**Kick-off: folding backgammon board**

Game shops and gift buyers ask us for a backgammon board that looks like good furniture and folds into its own case. We plan 3,000 sets a year. A complete set may cost us at most €75 ex works.

**What is in the set:** the board, 30 men, two dice cups, four dice and a doubling cube. Everything packs inside the shut case. Each player needs a place on the board for all fifteen borne-off men.

**Size and mass**
- Open, it lies on a 700 mm square café table, fastenings included.
- Shut, it goes on a shelf 550 mm wide, 350 mm deep and 90 mm high.
- The complete set weighs at most 3.5 kg.
- Men are at least 33 mm across. Six rows stand side by side in each half without touching, and six men fit in each of two opposite rows.

**Use**
- A player leans on the playing surface with 100 N. It may sink 2 mm at most.
- People pick the open board up by one half. With 30 N on the outer edge of the other half, nothing may bend for good.
- A scratch 0.3 mm deep may not take the pattern off.
- Shut, the halves gape by no more than 1 mm anywhere.
- Each fastening opens with one finger, at 15 N or less, and doesn't spring open when the case is carried or jolted.
- Carried on edge, the men stay in their places.

**Environment:** heated homes and cafés, 30 to 65 % relative humidity over the year. The playing surface stays flat and the corners stay closed.

Materials, processes and suppliers are open. Please show how the layout follows from these figures, and say plainly where a target isn't reached.

# The design

**What the table, the shelf and the hand ask for**

The men set the scale. I take 36.5 mm across, above the 33 mm asked. Six side by side need 219 mm, so each field is 229.5 mm wide with its rows at a pitch of 37 mm. Two opposite rows of six need 438 mm; the field is 456 mm long.

Three loads matter: 100 N on the playing surface, 30 N at the outer edge of a half held in the air, and the jolts of carrying. Humidity decides as much as force does, because a wide wooden floor moves.

**Where the borne-off men go**

Racks across the short ends would give each player one row. But 438 mm of field, two 45 mm racks and two 12 mm walls make 552 mm, too long for the shelf. I put the racks along the outer walls instead. Each tray is then 298.5 x 480 mm, and the open board 600.3 mm wide without clasps.

Men stand on edge in a round trough of 19 mm radius, 0.75 mm more than theirs. It is only 12 mm deep, so fingers can grip them. They rise 14.5 mm above the tray's rim, but when the case shuts they enter the opposite trough. The two trough floors are then 44 mm apart, enough for 36.5 mm.

A block in the middle of each rack divides it into two troughs of 111 mm. For both cups to stand on it end to end, 158 mm of block would do. But that leaves fifteen men 41 mm free in their trough: carried on edge, the last can fall flat and slip out through the 20 mm slot between the racks of the shut case. Men 9 mm thick would leave only 11 mm, but they need more plastic and cool more slowly in the mould. So the block is 228 mm long, and the men have 6 mm free. Shut, there are 59 mm between the two fields, and the cups lie there on their sides.

**A floor that doesn't move**

A solid walnut floor 281.5 mm wide would change by about 4 mm over the year (0.25 % for each of six points of moisture). It would have to float in its grooves and couldn't brace the corners. I choose 6 mm MDF with 0.6 mm veneer on both faces. It can be glued into the walls all round, where it ties the mitres, and the equal veneers keep it from warping. It is also cheaper than wide solid walnut.

The 100 N settle the thickness. Taken as a plate resting on its edges, with E = 3 GPa throughout, the 7.2 mm panel sinks 0.173 x 100 x 274.5² / (3000 x 7.2³) = 1.2 mm. With a 4 mm core it would sink about 3 mm. A 9 mm core would add 0.6 kg and take the set past 3.5 kg.

**A pattern that survives scratches**

Printing is the cheapest way to make points, but a 0.3 mm scratch goes through it. I inlay the pattern at the full 0.6 mm of the veneer: oak and black-dyed maple points in walnut, with a nested diamond in the middle. All pieces are laser-cut with the kerf allowed for, taped into one sheet, pressed and sanded flush. The points are 35 mm wide and about 161 mm long.

**One wall section all round**

The walls are walnut, 12 x 40 mm. One planed, grooved and rounded strip serves every side, mitred at the corners, so the groove can run right through and stay hidden. The groove is 7.4 mm high and 4 mm deep. It takes the whole panel and covers the veneers' edges by 2.5 mm. Below it remains a lip of about 3 mm.

**The fold, and what happens off the table**

The hinge axis lies between the trays, 0.2 mm above the rims. Shut, the rims touch on the clasp side and stand 0.4 mm apart at the hinges. Pins below the rims would make the case bind; pins 1 mm above would make it gape by 2 mm.

On a table, the table stops the fold. In the air the board opens 6 degrees past flat, until the hinge walls meet 30 mm below the pins. With 30 N at 300 mm and the tray's own 13 N at 150 mm, the pull is 10,950 / 30.2 = about 360 N, or 180 N on each of two hinges.

Each leaf is 0.9 mm half-hard steel, with screws 6.2 mm below the pin. Leaving out the full 4 mm of each screw head, 28 mm of leaf carries the bending: 180 x 6.2 / (28 x 0.9² / 6) = about 300 MPa, against a yield of about 400. The leaf pries about its lower edge, so each of its three screws is pulled with 180 x 13 / 6.8 / 3 = 115 N. Over 6.6 mm of full thread, leaving out the screw's point, that is less than 3 MPa of shear in the walnut. All this is for a load at the middle of the edge. At a corner the tray twists and the nearer hinge takes more than half; a third more already brings its leaves to yield. That share has still to be worked out. A full-length hinge would be stronger, but costs more; it or thicker leaves must come if the corner load asks for them.

**Keeping it shut**

Magnets are simple, but a magnet holds no harder than the finger that opens it: 15 N at most. Each fastening carries about 5 N when the loaded lower tray hangs from it, and a jolt multiplies that. I use two snap catches. A stud carries the opening load in shear, and the snap only keeps the flap down, so holding and opening force are separate.

**What is bought and what is made**

Hinges, catches, studs, screws, dice and doubling cube are bought; 3,000 sets don't pay for dies of our own where stock parts serve. The rest:
- **Racks and blocks:** walnut, routed along the grain. The open round trough suits a ball cutter.
- **Block end plates and badge:** zinc, die-cast, tumbled and brass-plated, with draft on their sides.
- **Men:** acrylic, injection-moulded, 90,000 a year. They are 7 mm thick, dished to 4 mm in the middle, and drafted both ways from a parting line round the rim.
- **Cups:** ABS, injection-moulded, with a 2 mm wall and 2.5 degrees of draft.

Wood is finished in clear lacquer, with the glue faces left bare.

**Order of assembly**

1. Fit and tape the marquetry. Press it and the outer veneer on the core, and sand.
2. Glue the four walls round the panel.
3. Glue in rack, block and end plates; lacquer.
4. Screw on the hinge leaves, glue the badge on the left tray's block, bring the trays together and push in the pins from the two ends.
5. Screw on catches and studs, check that the case shuts, and add the loose pieces.

**Check against the brief**

- **Table, 700 mm square:** met; about 628 x 480 mm with the flaps standing out.
- **Shelf, 550 x 350 x 90 mm:** met; 480 x 309 x 80.4 mm over hinges and clasps.
- **Mass, 3.5 kg:** met, at about 3.1 kg.
- **Men and rows:** met; 36.5 mm across, 0.5 mm between rows, 18 mm left over between two rows of six.
- **Places for borne-off men:** met; fifteen take 105 of 111 mm.
- **Everything packs inside:** met, with all the men in the racks of one tray, since two facing rows would collide; cups and dice lie loose on the field.
- **100 N on the surface:** met by calculation, 1.2 mm.
- **30 N in the air:** about 300 MPa with the load at the middle of the edge, to be tested; not shown at a corner, where the nearer hinge's share must be worked out before release. I expect the leaves to yield from a little over 40 N at the middle, so this is no board to lean on over a table's edge.
- **Scratch of 0.3 mm:** met; the pattern is 0.6 mm deep, less a light sanding.
- **Gape of 1 mm:** met as drawn; 0.4 mm at the hinges, 0.5 mm with the pins' play. The other 0.5 mm must cover twist of the trays and the fitting of the hinges, which isn't shown yet; to be measured along all the rims, also after the humidity test.
- **Fastenings:** the catch is specified to open at 5 to 10 N; to be tested, with the jolts.
- **Humidity:** the MDF core and balanced veneers serve it; to be tested.
- **Men stay put on edge:** met by calculation. Fifteen men leave 111 - 105 = 6 mm free, so the last can lean by about 10 degrees, too little to tip into the 44 - 2 x 14 = 16 mm between the blocks of the shut case. Fingers have no room to tip out a row, but can lift the men singly by the 24 mm that stand above the rack.
- **Cost, €75:** not costed, so not shown. Material, bought parts, tools and the hours for marquetry and assembly must be added up before release. The veneered MDF, the single wall section, two short hinges, bought hardware and thin men serve it.

design.py (build123d, millimetres) builds the pieces and their assembly, and ends with product, the parts list, where each made piece names the folder of its shop programs. Its other words: bodies: what moves as one, the first standing still; joins: how the copies of a body hold; joints: a tree, each at 0 in the pose drawn; after: joints that move first; holds_by: the pair that keeps a setting, or hand, or load; lifted: off the floor for this move; stops: copies that meet at the end of a range; order: each copy with the way it comes from, and how far; show: about six seconds of the product at work; bends: pressed aside as the other moves; yearly: how many are made in a year; spec: the ratings, loads, sizes and flows of such a product.

FILE: design.py
import math

from build123d import *


# Trays
TRAY_W, TRAY_L, TRAY_H = 298.5, 480, 40
WALL, RIM_R, FOOT_R = 12, 2, 10
INNER_W, INNER_L = TRAY_W - 2 * WALL, TRAY_L - 2 * WALL
FIELD_Z = 10.5
CORE_T, VENEER = 6, 0.6
GROOVE_DEPTH, PLAY = 4, 0.2  # the groove takes the whole panel, and its lips cover the edges of both veneers
SAW_PLAY, GROOVE_ROOM = 0.3, 0.5  # beside a sawn length, and behind the panel, so that the mitres shut first
VENEER_SLIP = 1  # a veneer may swell or slide this far in the press, and still ends on the core and inside the groove
GROOVE_W = CORE_T + 2 * VENEER + PLAY
GROOVE_Z = FIELD_Z + PLAY / 2 - GROOVE_W
PANEL = (INNER_W + 2 * (GROOVE_DEPTH - GROOVE_ROOM), INNER_L + 2 * (GROOVE_DEPTH - GROOVE_ROOM))
VENEER_SIZE = [size - 2 * VENEER_SLIP for size in PANEL]

# Racks
RACK_W, RACK_H, RACK_L, LIP_R = 45, 19.5, INNER_L - 2 * SAW_PLAY, 2
TROUGH_R, TROUGH_DEPTH = 19, 12
BLOCK_R = TROUGH_R - PLAY / 2
BLOCK_L, BLOCK_H = 228, 14
END_PLATE_T, END_PLATE_R, DRAFT = 3, 1, 2
BADGE_D, BADGE_T, BADGE_RIM, BADGE_RECESS = 24, 1.5, 1, 0.3
RACK_X = (INNER_W - RACK_W) / 2
TROUGH_Z = FIELD_Z + RACK_H - TROUGH_DEPTH
BLOCK_Z = TROUGH_Z + BLOCK_H

# Marquetry
POINT_PITCH, POINT_W, POINT_L, POINT_TIP_R = 37, 35, 168, 0.8
BORDER, BAND, HEART = (153, 73), (110, 52), (28, 14)  # diagonals of the nested diamonds
CUSPS, SCALLOP, KNOB = [(33.5, 1.5), (24, 5.5), (17.5, 8.5), (11.5, 11.5), (6, 14.5), (1.5, 16.5)], 1.1, 1.3
FIELD_X = -RACK_W / 2

# Hinges: stock loose-pin butt hinges 40 x 26, of brass-plated steel
HINGE_Y, HINGE_L, KNUCKLES, KNUCKLE_PLAY = 162, 40, 8, 0.1
HINGE_RISE = 0.2  # the pins stand above the rims, so that the case shuts on the clasps' side without binding
PIN_D, PIN_HOLE, PIN_HEAD_D, PIN_HEAD_H = 1.4, 1.5, 2.6, 0.6
LEAF_T, LEAF_H, LEAF_NOTCH, CURL, CORNER_R = 0.9, 13, 1.8, 285, 1
LEAF_SCREWS, LEAF_HOLE = (-14, 0, 14), 2.4
LEAF_SCREW_DROP = 6  # as near the rim as the wood allows, so that opening past flat has little lever on the leaves
HINGE_Z = TRAY_H + HINGE_RISE
KNUCKLE_R = PIN_HOLE / 2 + LEAF_T
KNUCKLE_L = HINGE_L / KNUCKLES - KNUCKLE_PLAY
KNUCKLE_XS = [(2 * k + 0.5) * HINGE_L / KNUCKLES - HINGE_L / 2 for k in range(KNUCKLES // 2)]
TRAY_X = KNUCKLE_R + TRAY_W / 2

# Steel wood screws 2 x 10, threaded to the head: countersunk in the hinges, round-headed in the clasps
SCREW_D, SCREW_L, SCREW_PITCH, SCREW_HEAD_D, ROUND_HEAD_H = 2, 10, 0.9, 4, 1.4
SCREW_HOLE, PILOT_D, PILOT_DEPTH = 2.2, 1.4, 10

# Clasps: stock snap catches 24 wide. The flap's sizes count from its pivot, x toward the tip, z toward the wall when shut
STRIP, BEND_R = 0.6, 0.6
CLASP_Y, FLAP_LIFTS = 170, (10, 1)
CLASP_DROP, STANDOFF = 5, 3.3  # pivot and stud below the rim, pivot off the wall
CLASP_SCREW_X, CLASP_SCREW_DROP = 7, 11  # below the open flap, where a driver reaches them
FLAP_W, FLAP_TIP, FLAP_EDGE, FLAP_FACE = 24, 14, 0.5, -3.3
PLATE_H, PLATE_R = 12, 1  # under pivot and stud
EAR_R, HEEL_L, HEEL_R = 2.2, 3, 0.4
TAB_L, TAB_REACH = 6, 2.6
COVER_FROM, LIP_L, LIP_ANGLE = 3.5, 5, 50
SOCKET_RIM_D, SOCKET_RIM_H, SOCKET_BORE, LEAD_IN = 5.5, 0.5, 3.3, 0.4
SOCKET_D, SLOT_W = 4.8, 1.1
WIRE, SPRING_L, BOW_R = 1, 22.5, 2.5
CATCH, PINCH = 0.4, 0.2  # each leg stands CATCH into the path of the ball, and is bent PINCH further than it sits
BALL_D, NECK_D, COLLAR_D, BALL_Z = 3, 1.8, 5, -1.1
SOCKET_X = 2 * CLASP_DROP
SLOT_FLOOR = BALL_D / 2 - CATCH
SPRING_R = SLOT_FLOOR - PINCH + WIRE / 2
COVER_TOP = FLAP_EDGE + STRIP
SOCKET_L = COVER_TOP - FLAP_FACE - STRIP
COLLAR_H = STANDOFF - STRIP - COVER_TOP - SOCKET_RIM_H

# Playing pieces
CHECKER_D, CHECKER_T, CHECKER_R, DISH_D, DISH_DEPTH = 36.5, 7, 1.5, 17, 1.5
DIE, CUBE, ROUNDING = 12, 16, 0.69  # corners lie on a ball of ROUNDING x the side
PIP_PITCH, PIP_R, PIP_DEPTH = 2.9, 1.4, 0.6  # opposite faces add up to seven
CUP_L, CUP_W, CUP_H, CUP_WALL, CUP_DRAFT, CUP_FOOT_R = 77, 37, 80, 2, 2.5, 3
BEAD_OUT, BEAD_H = 0.5, 2.5
DIMPLE_D, DIMPLE_H = 12, 1  # in the cup's floor, so that it never stands on the mark of its sprue

ROW = [209, 171.5, 134]
WHITE_MEN = [(-224, ROW[0]), (-224, ROW[1]), (-71, ROW[0]), (-71, ROW[1]), (185, ROW[0]), *[(-32.5, -y) for y in ROW]]
BLACK_MEN = [(-142, ROW[0]), (-143, ROW[1]), *[(-32.5, y) for y in ROW], (77, ROW[0]), (71, ROW[1]), (224, ROW[0]),
             (-224, -ROW[0]), (-224, -ROW[1]), (75, -ROW[0]), (75, -ROW[1])]
WHITE_OFF, BLACK_OFF = [(-1, 1, 3), (-1, -1, 4)], [(1, 1, 2), (1, -1, 1)]  # borne off: side, end, count
BLACK_DICE = [((1, -19), (0, 90, 0)), ((1, -31.5), (180, 0, 90))]
CREAM_DICE = [((2, -92.5), (90, 0, 90)), ((3, -105), (0, 0, 0))]
CUBE_AT, CUBE_TURN, CUP_Y = (2, 32), -35, 40

ON_FLOOR = (Align.CENTER, Align.CENTER, Align.MIN)


def wall(length, pilots=(), countersink=0):
    """A mitred wall along x with its outer face on y = 0; pilots are (x, z)."""
    with BuildPart() as part:
        with BuildSketch(Plane.YZ) as section:
            Rectangle(WALL, TRAY_H, align=Align.MIN)
            fillet(section.vertices().group_by(Axis.Y)[-1], RIM_R)
            fillet(section.vertices().group_by(Axis.Y)[0].sort_by(Axis.X)[0], FOOT_R)
            with Locations((WALL - GROOVE_DEPTH, GROOVE_Z)):
                Rectangle(GROOVE_DEPTH, GROOVE_W, align=Align.MIN, mode=Mode.SUBTRACT)
        extrude(amount=length / 2, both=True)
        for end in (-1, 1):
            split(bisect_by=Plane((end * length / 2, 0, 0), z_dir=(-end, -1, 0)))
        for x, z in pilots:
            with Locations(Location((x, 0, z), (90, 0, 0))):
                if countersink:
                    CounterSinkHole(PILOT_D / 2, countersink / 2, PILOT_DEPTH, 90)
                else:
                    Hole(PILOT_D / 2, PILOT_DEPTH)
    return part.part


HINGE_PILOTS = [(y + x, TRAY_H - LEAF_SCREW_DROP) for y in (-HINGE_Y, HINGE_Y) for x in LEAF_SCREWS]
CLASP_PILOTS = [(y + x, TRAY_H - CLASP_SCREW_DROP) for y in (-CLASP_Y, CLASP_Y) for x in (-CLASP_SCREW_X, CLASP_SCREW_X)]


def make_end_wall():
    return wall(TRAY_W)


def make_hinge_wall():
    return wall(TRAY_L, HINGE_PILOTS, LEAF_HOLE)


def make_outer_wall():
    return wall(TRAY_L, CLASP_PILOTS)


def make_core():
    """Its top is z = 0. Veneered on both faces, it is glued into the walls all round, and ties their mitres together."""
    with BuildPart() as part:
        with BuildSketch():
            Rectangle(*PANEL)
        extrude(amount=-CORE_T)
    return part.part


def veneer(outline, *inlays):
    """A leaf of veneer, cut out so that its inlays fit edge to edge."""
    with BuildPart() as part:
        with BuildSketch():
            add(outline)
            for inlay in inlays:
                add(inlay, mode=Mode.SUBTRACT)
        extrude(amount=VENEER)
    return part.part


def diamond(length, width):
    with BuildSketch() as sketch:
        Polygon((length / 2, 0), (0, width / 2), (-length / 2, 0), (0, -width / 2), align=None)
    return sketch.sketch


def point():
    with BuildSketch() as sketch:
        Polygon((-POINT_W / 2, 0), (POINT_W / 2, 0), (0, POINT_L), align=None)
        fillet(sketch.vertices().sort_by(Axis.Y)[-1], POINT_TIP_R)
    return sketch.sketch


def scalloped():
    (x0, y0), (x1, y1) = CUSPS[0], CUSPS[-1]
    with BuildSketch() as sketch:
        with BuildLine():
            for a, b in zip(CUSPS, CUSPS[1:]):
                SagittaArc(a, b, SCALLOP)
            SagittaArc((x0, -y0), (x0, y0), -KNOB)
            mirror(about=Plane.YZ)
            SagittaArc((x1, y1), (-x1, y1), -KNOB)
            mirror(about=Plane.XZ)
        make_face()
    return sketch.sketch


# The twelve points of a tray, round the field: light and dark take turns
POINTS = [Pos(FIELD_X, 0) * Rot(0, 0, turn) * Pos((k - 2.5) * POINT_PITCH, -INNER_L / 2) for turn in (0, 180) for k in range(6)]


def make_outer_veneer():
    return veneer(Rectangle(*VENEER_SIZE))


def make_field_veneer():
    return veneer(Rectangle(*VENEER_SIZE), Pos(FIELD_X, 0) * diamond(*BORDER), *[place * point() for place in POINTS])


def make_point():
    return veneer(point())


def make_diamond_border():
    return veneer(diamond(*BORDER), diamond(*BAND))


def make_diamond_band():
    return veneer(diamond(*BAND), scalloped())


def make_diamond_figure():
    return veneer(scalloped(), diamond(*HEART))


def make_diamond_heart():
    return veneer(diamond(*HEART))


def make_rack():
    with BuildPart() as part:
        with BuildSketch(Plane.XZ) as section:
            Rectangle(RACK_W, RACK_H, align=(Align.CENTER, Align.MIN))
            with Locations((0, RACK_H - TROUGH_DEPTH + TROUGH_R)):
                Circle(TROUGH_R, mode=Mode.SUBTRACT)
            fillet(section.vertices().group_by(Axis.Y)[-1], LIP_R)
        extrude(amount=RACK_L / 2, both=True)
    return part.part


def segment():
    """The part of the trough's circle that block and end plates fill, below y = 0."""
    with BuildSketch() as sketch:
        with Locations((0, TROUGH_R - BLOCK_H)):
            Circle(BLOCK_R)
        split(bisect_by=Plane.XZ)
    return sketch.sketch


def make_rack_block():
    with BuildPart() as part:
        with BuildSketch(Plane.XZ):
            add(segment())
        extrude(amount=BLOCK_L / 2, both=True)
    return part.part


def make_end_plate():
    with BuildPart() as part:
        with BuildSketch() as outline:
            add(segment())
            fillet(outline.vertices(), 1.5 * END_PLATE_R)
        extrude(amount=END_PLATE_T, taper=DRAFT)
        fillet(part.edges().group_by(Axis.Z)[-1], END_PLATE_R)
    return part.part


def make_badge():
    with BuildPart() as part:
        with BuildSketch():
            Circle(BADGE_D / 2)
        extrude(amount=BADGE_T, taper=2 * DRAFT)
        with BuildSketch(Plane.XY.offset(BADGE_T)):
            Circle(BADGE_D / 2 - BADGE_RIM)
        extrude(amount=-BADGE_RECESS, taper=30, mode=Mode.SUBTRACT)
    return part.part


def make_hinge_leaf():
    """The pin lies on the x axis. Two like leaves, turned end for end, make a hinge, with the same play at every knuckle."""
    with BuildPart() as part:
        with BuildSketch(Plane.XZ.offset(-KNUCKLE_R)) as plate:
            with Locations((0, -LEAF_NOTCH)):
                Rectangle(HINGE_L - KNUCKLE_PLAY, LEAF_H - LEAF_NOTCH, align=(Align.CENTER, Align.MAX))
            fillet(plate.vertices().group_by(Axis.Y)[0], CORNER_R)
            with Locations([(x, 0) for x in KNUCKLE_XS]):
                Rectangle(KNUCKLE_L, LEAF_NOTCH, align=(Align.CENTER, Align.MAX))
        extrude(amount=LEAF_T)
        with BuildSketch():
            with Locations([(x, PIN_HOLE / 2) for x in KNUCKLE_XS]):
                Rectangle(KNUCKLE_L, LEAF_T, align=(Align.CENTER, Align.MIN))
        revolve(axis=Axis.X, revolution_arc=CURL)
        with Locations([Location((x, PIN_HOLE / 2, -HINGE_RISE - LEAF_SCREW_DROP), (90, 0, 0)) for x in LEAF_SCREWS]):
            CounterSinkHole(LEAF_HOLE / 2, SCREW_HEAD_D / 2, LEAF_T, 90)
    return part.part


def make_hinge_pin():
    """It stands on its head; the knurled neck grips in the first knuckle."""
    with BuildPart() as part:
        Cylinder(PIN_D / 2, HINGE_L - KNUCKLE_PLAY, align=ON_FLOOR)
        Cylinder(PIN_HOLE / 2, KNUCKLE_L / 2, align=ON_FLOOR)
        with Locations((0, 0, -PIN_HEAD_H)):
            Cylinder(PIN_HEAD_D / 2, PIN_HEAD_H, align=ON_FLOOR)
    return part.part


def make_clasp_rivet():
    """One pin along y, through flap and base, with both its heads outside."""
    with BuildPart() as part:
        with BuildSketch(Plane.XZ):
            Circle(PIN_D / 2)
        extrude(amount=FLAP_W / 2)
        with BuildSketch(Plane.XZ.offset(FLAP_W / 2)):
            Circle(PIN_HEAD_D / 2)
        extrude(amount=PIN_HEAD_H)
        mirror(about=Plane.XZ)
    return part.part


def channel(width, floor, top):
    """The section of the flap: a floor with two sides bent up."""
    with BuildSketch() as sketch:
        for inset, mode in ((0, Mode.ADD), (STRIP, Mode.SUBTRACT)):
            with Locations((0, floor + inset)):
                RectangleRounded(width - 2 * inset, width, BEND_R + STRIP - inset, align=(Align.CENTER, Align.MIN), mode=mode)
        split(bisect_by=Plane.XZ.offset(-top))
    return sketch.sketch


def wall_plate():
    """What base and stud are screwed on by. Its origin lies under the pivot or the ball, with x toward the rim."""
    with BuildPart() as part:
        with BuildSketch():
            with Locations((HEEL_L, 0)):
                RectangleRounded(PLATE_H, FLAP_W + 2 * PLATE_R, PLATE_R, align=(Align.MAX, Align.CENTER))
            with Locations([(CLASP_DROP - CLASP_SCREW_DROP, y) for y in (-CLASP_SCREW_X, CLASP_SCREW_X)]):
                Circle(SCREW_HOLE / 2, mode=Mode.SUBTRACT)
        extrude(amount=STRIP)
    return part.part


def make_clasp_base():
    """Its knuckle is closed tight on the rivet, so that the flap stays where it is left."""
    with BuildPart() as part:
        add(wall_plate())
        with BuildSketch(Plane.XZ):
            with Locations((PIN_D / 2, 0)):
                Rectangle(STRIP, STANDOFF, align=Align.MIN)
            with Locations((0, STANDOFF)):
                Circle(PIN_D / 2 + STRIP)
                Circle(PIN_D / 2, mode=Mode.SUBTRACT)
        extrude(amount=FLAP_W / 2 - STRIP - PLAY / 2, both=True)
    return part.part


def make_clasp_flap():
    """Two heels meet the base when it is upright, so that it never leans over the rim; two tabs are folded over the cover."""
    with BuildPart() as part:
        with BuildSketch(Plane.YZ):
            add(channel(FLAP_W, FLAP_FACE, FLAP_EDGE))
        extrude(amount=FLAP_TIP)
        with BuildSketch(Plane.XZ.offset(FLAP_W / 2), Plane.XZ.offset(STRIP - FLAP_W / 2)):
            Circle(EAR_R)
            RectangleRounded(HEEL_L, STANDOFF - STRIP, HEEL_R, align=Align.MIN)
        extrude(amount=-STRIP)
        with BuildSketch(Plane.YZ.offset(SOCKET_X)):
            add(channel(FLAP_W, -COVER_TOP - STRIP, -FLAP_EDGE), rotation=180)
            Rectangle(FLAP_W - 2 * TAB_REACH, FLAP_W, mode=Mode.SUBTRACT)
        extrude(amount=TAB_L / 2, both=True)
        with Locations(Rot(90, 0, 0)):
            Hole(PIN_D / 2)
    return part.part


def make_clasp_cover():
    """It carries the socket; its lip is bent away from the wall, so that a fingertip gets under it."""
    with BuildPart() as part:
        with BuildSketch(Plane.XZ):
            with BuildLine():
                flat = Line((COVER_FROM, FLAP_EDGE), (FLAP_TIP, FLAP_EDGE))
                bend = JernArc(flat @ 1, flat % 1, BEND_R, -LIP_ANGLE)
                PolarLine(bend @ 1, LIP_L, -LIP_ANGLE)
                offset(amount=STRIP, side=Side.LEFT)
            make_face()
        extrude(amount=FLAP_W / 2, both=True)
        with BuildSketch(Plane.XY.offset(FLAP_EDGE)), Locations((SOCKET_X, 0)):
            Circle(SOCKET_D / 2)
            with GridLocations(0, FLAP_W, 1, 2):
                Rectangle(TAB_L, 2 * (BEND_R + STRIP))
        extrude(amount=STRIP, mode=Mode.SUBTRACT)
    return part.part


def make_clasp_socket():
    """Its rim stands on z = 0, its foot on the flap's floor. The mouth leads the ball in; the spring lies in two slots that open into the bore."""
    with BuildPart() as part:
        Cylinder(SOCKET_RIM_D / 2, SOCKET_RIM_H, align=ON_FLOOR)
        fillet(part.edges().sort_by(Axis.Z)[-1], LEAD_IN)
        with Locations((0, 0, -SOCKET_L)):
            Cylinder(SOCKET_D / 2, SOCKET_L, align=ON_FLOOR)
        with Locations((0, 0, SOCKET_RIM_H)):
            CounterSinkHole(SOCKET_BORE / 2, SOCKET_BORE / 2 + LEAD_IN, counter_sink_angle=90)
        with Locations((0, 0, -STRIP - SLOT_W)), GridLocations(2 * SLOT_FLOOR + SOCKET_D, 0, 2, 1):
            Box(SOCKET_D, SOCKET_D, SLOT_W, align=ON_FLOOR, mode=Mode.SUBTRACT)
    return part.part


def make_clasp_spring():
    """A hairpin that pinches the socket; both legs snap in behind the stud's ball. They flare into a wide bow, which takes no set."""
    flare = math.acos((SPRING_R + BOW_R) / (2 * BOW_R))
    with BuildPart() as part:
        with BuildLine():
            leg = Line((SPRING_R, SPRING_L / 2), (SPRING_R, BOW_R * (1 + 2 * math.sin(flare)) + (WIRE - SPRING_L) / 2))
            neck = JernArc(leg @ 1, leg % 1, BOW_R, math.degrees(flare))
            JernArc(neck @ 1, neck % 1, BOW_R, -90 - math.degrees(flare))
            mirror(about=Plane.YZ)
        with BuildSketch(Plane(leg @ 0, z_dir=leg % 0)):
            Circle(WIRE / 2)
        sweep()
    return part.part


def make_stud():
    with BuildPart() as part:
        add(wall_plate())
        Cylinder(COLLAR_D / 2, STRIP + COLLAR_H, align=ON_FLOOR)
        Cylinder(NECK_D / 2, STANDOFF - BALL_Z, align=ON_FLOOR)
        with Locations((0, 0, STANDOFF - BALL_Z)):
            Sphere(BALL_D / 2)
    return part.part


def screw(round_head):
    r, head = SCREW_D / 2, SCREW_HEAD_D / 2
    with BuildPart() as part:
        with BuildSketch(Plane.XZ):
            with BuildLine():
                shank = [(0, -SCREW_L), (0.1, -SCREW_L), (r, 1.2 * SCREW_D - SCREW_L)]
                if round_head:
                    Polyline((0, ROUND_HEAD_H), *shank, (r, 0), (head, 0))
                    TangentArc((0, ROUND_HEAD_H), (head, 0), tangent=(1, 0))
                else:
                    Polyline((0, 0), *shank, (r, r - head), (head, 0), close=True)
            make_face()
        revolve(axis=Axis.Z)
        with Locations((0, 0, ROUND_HEAD_H if round_head else 0)):
            for turn in (0,) if round_head else (0, 90):
                Box(SCREW_HEAD_D if round_head else SCREW_D, 0.5, 1.4, rotation=(0, 0, turn), mode=Mode.SUBTRACT)
    return part.part


def make_hinge_screw():
    return screw(False)


def make_clasp_screw():
    return screw(True)


def make_checker():
    """Solid pearl acrylic, dished on both faces and drafted from a parting line round its rim."""
    r, top = CHECKER_D / 2, CHECKER_T / 2
    with BuildPart() as part:
        with BuildSketch(Plane.XZ) as section:
            with BuildLine():
                Polyline((0, top - DISH_DEPTH), (0, 0), (r, 0), (r - top * math.tan(math.radians(DRAFT)), top), (DISH_D / 2, top))
                TangentArc((0, top - DISH_DEPTH), (DISH_D / 2, top), tangent=(1, 0))
            make_face()
            fillet(section.vertices().group_by(Axis.Y)[-1].sort_by(Axis.X)[-1], CHECKER_R)
            mirror(about=Plane.XZ)
        revolve(axis=Axis.Z)
    return part.part


def tumbled_cube(side):
    with BuildPart() as part:
        Box(side, side, side)
        Sphere(ROUNDING * side, rotation=(0, 0, 45), mode=Mode.INTERSECT)
    return part.part


def make_die():
    one, two = [(0, 0)], [(-1, 1), (1, -1)]
    four = two + [(-1, -1), (1, 1)]
    faces = [(Plane.XZ.reverse(), one), (Plane.XY, two), (Plane.YZ, two + one),
             (Plane.YZ.reverse(), four), (Plane.XY.reverse(), four + one), (Plane.XZ, four + [(0, -1), (0, 1)])]
    with BuildPart() as part:
        add(tumbled_cube(DIE))
        for face, pips in faces:
            with Locations(face.offset(DIE / 2 + PIP_R - PIP_DEPTH)), Locations([(u * PIP_PITCH, v * PIP_PITCH) for u, v in pips]):
                Sphere(PIP_R, mode=Mode.SUBTRACT)
    return part.part


def make_doubling_cube():
    return tumbled_cube(CUBE)


def make_cup():
    mouth = Plane.XY.offset(CUP_H)
    with BuildPart() as part:
        with BuildSketch(mouth):
            SlotOverall(CUP_L, CUP_W, rotation=90)
        extrude(amount=-CUP_H, taper=CUP_DRAFT)
        fillet(part.edges().group_by(Axis.Z)[0], CUP_FOOT_R)
        with BuildPart() as bead:
            with BuildSketch(mouth):
                SlotOverall(CUP_L + 2 * BEAD_OUT, CUP_W + 2 * BEAD_OUT, rotation=90)
            extrude(amount=-BEAD_H)
            fillet(bead.edges().filter_by(Plane.XY), BEAD_OUT)
        with BuildPart(mode=Mode.SUBTRACT) as hollow:
            with BuildSketch(mouth):
                SlotOverall(CUP_L - 2 * CUP_WALL, CUP_W - 2 * CUP_WALL, rotation=90)
            extrude(amount=CUP_WALL - CUP_H, taper=CUP_DRAFT)
            fillet(hollow.edges().group_by(Axis.Z)[0], CUP_FOOT_R - CUP_WALL)
        for z, mode in ((CUP_WALL, Mode.ADD), (0, Mode.SUBTRACT)):
            with Locations((0, 0, z)):
                Cone(DIMPLE_D / 2, DIMPLE_D / 2 - 2 * DIMPLE_H, DIMPLE_H, align=ON_FLOOR, mode=mode)
    return part.part


# Places. The left tray is the right one turned half round; a wall's frame has -y outward.
TRAYS = [Rot(0, 0, turn) * Pos(TRAY_X, 0) for turn in (180, 0)]
END_WALLS = [tray * Rot(0, 0, turn) * Pos(0, -TRAY_L / 2) for tray in TRAYS for turn in (0, 180)]

HINGE_WALLS = [tray * Rot(0, 0, -90) * Pos(0, -TRAY_W / 2) for tray in TRAYS]
OUTER_WALLS = [tray * Rot(0, 0, 90) * Pos(0, -TRAY_W / 2) for tray in TRAYS]

PANELS = [tray * Pos(0, 0, FIELD_Z - VENEER) for tray in TRAYS]
DIAMONDS = [panel * Pos(FIELD_X, 0) for panel in PANELS]
BLOCKS = [tray * Pos(RACK_X, 0, BLOCK_Z) for tray in TRAYS]
OUTWARD = Rot(90, 0, 0)
ON_WALL = OUTWARD * Rot(0, 0, 90)
PIVOTS = [OUTER_WALLS[0] * Pos(x, -STANDOFF, TRAY_H - CLASP_DROP) for x in (CLASP_Y, -CLASP_Y)]
FLAPS = [pivot * Rot(0, 0, -90) * Rot(0, -lift, 0) for pivot, lift in zip(PIVOTS, FLAP_LIFTS)]
STUDS = [OUTER_WALLS[1] * Pos(x, 0, TRAY_H - CLASP_DROP) * ON_WALL for x in (-CLASP_Y, CLASP_Y)]


def men(on_field, borne_off):
    """The places of one side's fifteen checkers."""
    return [Pos(x, y, FIELD_Z + CHECKER_T / 2) for x, y in on_field] + [
        Pos(side * (TRAY_X + RACK_X), end * (INNER_L / 2 - (k + 0.5) * (CHECKER_T + PLAY)), TROUGH_Z + CHECKER_D / 2) * Rot(90, 0, 0)
        for side, end, count in borne_off for k in range(count)]


LOOSE = {
    "White checker": men(WHITE_MEN, WHITE_OFF),
    "Black checker": men(BLACK_MEN, BLACK_OFF),
    "Black die": [Location((*at, TRAY_H + DIE / 2), fall) for at, fall in BLACK_DICE],
    "Cream die": [Location((*at, TRAY_H + DIE / 2), fall) for at, fall in CREAM_DICE],
    "Doubling cube": [Location((*CUBE_AT, TRAY_H + CUBE / 2), CUBE_TURN)],
    "Cup": [BLOCKS[1] * Pos(0, y) for y in (-CUP_Y, CUP_Y)],
}

if __name__ == "__main__":
    end_wall, hinge_wall, outer_wall = make_end_wall(), make_hinge_wall(), make_outer_wall()
    core, rack, block = make_core(), make_rack(), make_rack_block()
    outer_veneer, field_veneer, inlay_point, end_plate = make_outer_veneer(), make_field_veneer(), make_point(), make_end_plate()
    leaf, hinge_screw, clasp_screw = make_hinge_leaf(), make_hinge_screw(), make_clasp_screw()
    checker, die = make_checker(), make_die()
    assembly = Compound(children=[
        *[place * end_wall for place in END_WALLS],  # End wall
        *[place * hinge_wall for place in HINGE_WALLS],  # Hinge wall
        *[place * outer_wall for place in OUTER_WALLS],  # Outer wall
        *[panel * core for panel in PANELS],  # Core
        *[panel * Pos(0, 0, -CORE_T - VENEER) * outer_veneer for panel in PANELS],  # Outer veneer
        *[panel * field_veneer for panel in PANELS],  # Field veneer
        *[panel * place * inlay_point for panel in PANELS for place in POINTS[0::2]],  # Light point
        *[panel * place * inlay_point for panel in PANELS for place in POINTS[1::2]],  # Dark point
        *[place * make_diamond_border() for place in DIAMONDS],  # Diamond border
        *[place * make_diamond_band() for place in DIAMONDS],  # Diamond band
        *[place * make_diamond_figure() for place in DIAMONDS],  # Diamond figure
        *[place * make_diamond_heart() for place in DIAMONDS],  # Diamond heart
        *[tray * Pos(RACK_X, 0, FIELD_Z) * rack for tray in TRAYS],  # Rack
        *[place * block for place in BLOCKS],  # Rack block
        *[place * Rot(0, 0, turn) * Pos(0, -BLOCK_L / 2) * OUTWARD * end_plate for place in BLOCKS for turn in (0, 180)],  # End plate
        BLOCKS[0] * make_badge(),  # Badge-1
        *[place * Pos(x, -KNUCKLE_R, HINGE_Z) * leaf for place in HINGE_WALLS for x in (-HINGE_Y, HINGE_Y)],  # Hinge leaf
        *[place * Pos(x, -LEAF_T, z) * OUTWARD * hinge_screw for place in HINGE_WALLS for x, z in HINGE_PILOTS],  # Hinge screw
        *[Location((0, end * (HINGE_Y + (HINGE_L - KNUCKLE_PLAY) / 2), HINGE_Z), (end * 90, 0, 0)) * make_hinge_pin() for end in (-1, 1)],  # Hinge pin
        *[pivot * Pos(0, STANDOFF) * ON_WALL * make_clasp_base() for pivot in PIVOTS],  # Clasp base
        *[flap * make_clasp_rivet() for flap in FLAPS],  # Clasp rivet
        *[flap * make_clasp_flap() for flap in FLAPS],  # Clasp flap
        *[flap * make_clasp_cover() for flap in FLAPS],  # Clasp cover
        *[flap * Pos(SOCKET_X, 0, COVER_TOP) * make_clasp_socket() for flap in FLAPS],  # Clasp socket
        *[flap * Pos(SOCKET_X, 0, FLAP_EDGE - WIRE / 2) * make_clasp_spring() for flap in FLAPS],  # Clasp spring
        *[place * make_stud() for place in STUDS],  # Stud
        *[place * Pos(x, -STRIP, z) * OUTWARD * clasp_screw for place in OUTER_WALLS for x, z in CLASP_PILOTS],  # Clasp screw
        *[place * checker for place in LOOSE["White checker"]],  # White checker
        *[place * checker for place in LOOSE["Black checker"]],  # Black checker
        *[place * die for place in LOOSE["Black die"]],  # Black die
        *[place * die for place in LOOSE["Cream die"]],  # Cream die
        LOOSE["Doubling cube"][0] * make_doubling_cube(),  # Doubling cube-1
        *[place * make_cup() for place in LOOSE["Cup"]],  # Cup
    ])


def copies(piece, *numbers):
    return [f"{piece}-{n}" for n in numbers]


def share(piece, count, side):
    """One tray's copies of a piece that each tray has count of; side 1 is left, 2 right."""
    return copies(piece, *range((side - 1) * count + 1, side * count + 1))


def inlays(side):
    return share("Light point", 6, side) + share("Dark point", 6, side) + [f"Diamond {zone}-{side}" for zone in ("border", "band", "figure", "heart")]


def tray_joins(side):
    core, rack, block, field, back = (f"{piece}-{side}" for piece in ("Core", "Rack", "Rack block", "Field veneer", "Outer veneer"))
    long, short, nest = [f"Hinge wall-{side}", f"Outer wall-{side}"], share("End wall", 2, side), inlays(side)[12:]
    pairs = [(core, other) for other in [back, field, *inlays(side)]] + [(field, inlay) for inlay in inlays(side)[:13]] + list(zip(nest, nest[1:]))
    pairs += [(face, other) for face in (back, field) for other in long + short] + [(a, b) for a in long for b in short]
    pairs += [(rack, field), (rack, long[1]), (block, rack)] + [(plate, block) for plate in share("End plate", 2, side)]
    return [[a, b, "glue"] for a, b in pairs]


def tray_steps(side):
    """The marquetry is fitted and taped into one sheet, pressed on the core with the outer veneer, and sanded flush; then the walls go round it."""
    out, up, sheet = 2 * side - 3, [0, 0, 1], f"marquetry {side}"
    fitted = [{"put": put, "from": up, "travel": 10} for put in (inlays(side)[:13], *[[zone] for zone in inlays(side)[13:]])]
    ways = [
        ([f"@{sheet}"], up), ([f"Outer veneer-{side}"], [0, 0, -1]),
        ([f"Hinge wall-{side}"], [-out, 0, 0]), ([f"Outer wall-{side}"], [out, 0, 0]),
        ([f"End wall-{2 * side - 1}"], [0, -out, 0]), ([f"End wall-{2 * side}"], [0, out, 0]),
        ([f"Rack-{side}"], up), ([f"Rack block-{side}"], up), (share("End plate", 2, side), up),
        (share("Hinge leaf", 2, side), [-out, 0, 0]), (share("Hinge screw", 6, side), [-out, 0, 0])]
    return [{"put": [f"Core-{side}"]}, {"group": sheet, "steps": [{"put": [f"Field veneer-{side}"]}, *fitted]},
            *[{"put": put, "from": way, "travel": 45} for put, way in ways]]


def tray_copies(steps):
    return [copy for step in steps for copy in step.get("put") or tray_copies(step["steps"]) if copy[0] != "@"]


def flap_copies(n):
    return [f"Clasp {piece}-{n}" for piece in ("flap", "rivet", "cover", "socket", "spring")]


def clasp_steps(n):
    ways = [([f"Clasp base-{n}", *flap_copies(n)], -1), (share("Clasp screw", 2, 3 - n), -1), ([f"Stud-{n}"], 1), (share("Clasp screw", 2, n + 2), 1)]
    return [{"put": put, "from": [way, 0, 0], "travel": 30} for put, way in ways]


def made(material, finish, *names, folder=None, **more):
    return {name: {"folder": folder or name.lower().replace(" ", "_"), "material": material, "finish": finish, **more} for name in names}


def bought(article, material, finish, *names, **more):
    return {name: {"bought": article, "material": material, "finish": finish, **more} for name in names}


# Packing up: what lies on the right tray or on the bar is put into the left tray, at these x or (x, y).
LOOSE_AT = {f"{piece}-{n}": place.position for piece, places in LOOSE.items() for n, place in enumerate(places, 1)}
ROLLED = {"Black die-1": -70, "Black die-2": -95, "Cream die-1": -115, "Cream die-2": -135, "Doubling cube-1": -70}
LAID = {"Cup-1": -120, "Cup-2": -120}
CARRIED = {"White checker-5": (-110, ROW[2]), "Black checker-6": (-218, ROW[2]), "Black checker-7": (-224, 96), "Black checker-8": (-71, ROW[2]),
           "Black checker-11": (-146, -ROW[0]), "Black checker-12": (-146, -ROW[1]),
           **{f"Black checker-{n}": (-TRAY_X - RACK_X, y) for n, y in ((13, 198), (14, 190), (15, -190))}}
LIFT = 60
# Degrees that each turns on its way: dice tumble, cups are laid on their sides, checkers go nearly straight
SWING = {**{copy: 90 if "die" in copy else 180 for copy in ROLLED}, **dict.fromkeys(LAID, 90 - CUP_DRAFT), **dict.fromkeys(CARRIED, 4)}


def swung(pieces):
    return {f"{copy}.turn": SWING[copy] for copy in pieces}


def lifted(pieces, height):
    return {f"{copy}.slide": height for copy in pieces}


def packing(copy):
    """The hand lifts a checker and carries it across; it tips a die or a cup over the bar."""
    start, about, after = LOOSE_AT[copy], Vector(0, -1, 0), {}
    if copy in CARRIED:
        end, about, after = Vector(*CARRIED[copy], start.Z), Vector(0, 0, 1), {**lifted(SWING, 0), **swung(LAID), **lifted([copy], LIFT)}
    elif copy in ROLLED:
        end = Vector(ROLLED[copy], start.Y, start.Z - TRAY_H + FIELD_Z)
    else:
        end = Vector(LAID[copy], start.Y, FIELD_Z + CUP_W / 2 + BEAD_OUT - (CUP_H - BEAD_H) * math.sin(math.radians(CUP_DRAFT)))
    at = (start + end) / 2 + about.cross(end - start) / (2 * math.tan(math.radians(SWING[copy] / 2)))
    return {"name": copy, "type": "turn-slide", "on": "left tray", "moves": copy, "at": at, "axis": [0, 0, 1], "about": about,
            "range": {"slide": [0, LIFT], "turn": [0, SWING[copy]]}, "loose": True, "after": after}


def seat(at):
    """The rack or the point that a checker of the left tray lies on."""
    k = min(range(len(POINTS)), key=lambda k: ((PANELS[0] * POINTS[k]).position - at).length)
    return "Rack-1" if at.Z > TROUGH_Z else f"{('Light', 'Dark')[k % 2]} point-{k // 2 + 1}"


PACKED = {**lifted(SWING, 0), **swung(SWING)}
CLASPS = {1: "front clasp", 2: "back clasp"}
FOLDED = 180 + math.degrees(2 * math.atan(HINGE_RISE / (KNUCKLE_R + TRAY_W - RIM_R)))
OVER_OPEN = -math.degrees(2 * math.atan(KNUCKLE_R / (HINGE_Z - FOOT_R)))
FLAP_DOWN, FLAP_SHUT = ({name: end - lift for name, lift in zip(CLASPS.values(), FLAP_LIFTS)}
                        for end in (math.degrees(math.asin((STANDOFF - STRIP) / FLAP_FACE)), 90))
HINGE = "loose-pin butt hinge 40 x 26 x 0.9, half-hard steel, brass-plated and lacquered"
CATCH_UNIT = "snap catch 24 mm for cases, friction pivot, opens at 5 to 10 N, steel, plated and lacquered"

product = {
    "name": "Folding walnut backgammon case",
    "yearly": 3000,
    "pieces": {
        **made("walnut", "walnut", "End wall", "Hinge wall", "Outer wall", "Outer veneer", "Field veneer", "Rack", "Rack block"),
        **made("MDF", "MDF", "Core"),
        **made("oak", "oak", "Light point", "Diamond border", "Diamond figure"),
        **made("maple", "black dyed veneer", "Dark point", "Diamond band", "Diamond heart"),
        **made("zinc", "antique brass", "End plate", "Badge"),
        **made("acrylic", "#e9e7e6 plastic", "White checker", folder="checker"),
        **made("acrylic", "#1e1e22 plastic", "Black checker", folder="checker"),
        **made("ABS", "#111111 plastic", "Cup"),
        **bought("die 12 mm, round corners, black", "melamine", "#121212 plastic", "Black die", inside="white paint"),
        **bought("die 12 mm, round corners, cream", "melamine", "#eadbb4 plastic", "Cream die", inside="black paint"),
        **bought("doubling cube 16 mm, round corners", "melamine", "#eedcb8 plastic", "Doubling cube"),
        **bought(HINGE, "steel", "brass", "Hinge leaf", "Hinge pin"),
        **bought(CATCH_UNIT, "steel", "brass", "Clasp base", "Clasp rivet", "Clasp flap", "Clasp socket"),
        **bought(CATCH_UNIT, "steel", "black paint", "Clasp cover"),
        **bought(CATCH_UNIT, "spring steel", "steel", "Clasp spring", flexible=True),
        **bought("ball stud 3 mm on its plate, sold with the catch", "steel", "brass", "Stud"),
        "Hinge screw": {"bought": "WOOD 2x10", "finish": "brass"},
        "Clasp screw": {"bought": "round-head wood screw 2x10, fully threaded, brass-plated", "finish": "brass", "material": "steel", "grams": 0.3,
                        "threads": [{"male": True, "d": SCREW_D, "pitch": -SCREW_PITCH, "from": [0, 0, 0], "to": [0, 0, -SCREW_L]}]},
    },
    "bodies": {
        "left tray": ["Core-1"],
        "right tray": [*tray_copies(tray_steps(2)), "Hinge pin-2", *copies("Stud", 1, 2), *share("Clasp screw", 4, 2)],
        **{name: flap_copies(n) for n, name in CLASPS.items()},
        **{copy: [copy] for copy in SWING},
    },
    "joins": [
        *tray_joins(1), *tray_joins(2), ["Badge-1", "Rack block-1", "glue"],
        *[[copy, seat(at), "rests"] for copy, at in LOOSE_AT.items() if copy not in SWING],
    ],
    "joints": [
        # On a table the fold ends at 0; lifted off it, the case opens until the hinge walls meet
        {"name": "fold", "type": "hinge", "on": "left tray", "moves": "right tray", "at": [0, 0, HINGE_Z], "axis": [0, -1, 0], "range": [OVER_OPEN, FOLDED],
         "after": PACKED, "holds_by": "hand", "lifted": True},
        *[{"name": name, "type": "hinge", "on": "left tray", "moves": name, "at": PIVOTS[n - 1].position, "axis": [0, 1, 0],
           "range": [FLAP_DOWN[name], FLAP_SHUT[name]], "after": {**PACKED, "fold": FOLDED},
           "holds_by": [f"Clasp base-{n}", f"Clasp rivet-{n}"]} for n, name in CLASPS.items()],
        *[packing(copy) for copy in SWING],
    ],
    "stops": [
        {"joint": "fold", "at": FOLDED, "between": ["Outer wall-2", "Outer wall-1"]},
        {"joint": "fold", "at": OVER_OPEN, "between": ["Hinge wall-2", "Hinge wall-1"]},
        *[{"joint": name, "at": end[name], "between": [f"Clasp flap-{n}", f"Clasp base-{n}"]} for n, name in CLASPS.items() for end in (FLAP_DOWN, FLAP_SHUT)],
    ],
    "bends": [[f"Clasp spring-{n}", f"Stud-{n}"] for n in CLASPS],
    "order": [
        *tray_steps(1), {"put": ["Badge-1"], "from": [0, 0, 1], "travel": 20},
        {"group": "right tray", "steps": tray_steps(2)}, {"put": ["@right tray"], "from": [1, 0, 0], "travel": 20},
        *[{"put": [f"Hinge pin-{n}"], "path": [[0, end * 45, 0], [0, 0, 10]]} for n, end in ((1, -1), (2, 1))],
        *clasp_steps(1), *clasp_steps(2),
        *[{"put": list(LOOSE_AT)[k::2], "from": [0, 0, 1], "travel": LIFT} for k in (0, 1)],
    ],
    "show": [
        {"move": swung(ROLLED), "seconds": 0.8},
        {"move": {**swung(LAID), **lifted(CARRIED, LIFT)}, "seconds": 1},
        {"move": swung(CARRIED), "seconds": 1},
        {"move": lifted(CARRIED, 0), "seconds": 0.4},
        {"move": {"fold": FOLDED}, "seconds": 2},
        {"move": FLAP_SHUT, "seconds": 0.8},
    ],
    "spec": {"size": [None, TRAY_L, None], "grams": 3060, "loads": [{"joint": "fold", "newtons": 30}]},
}
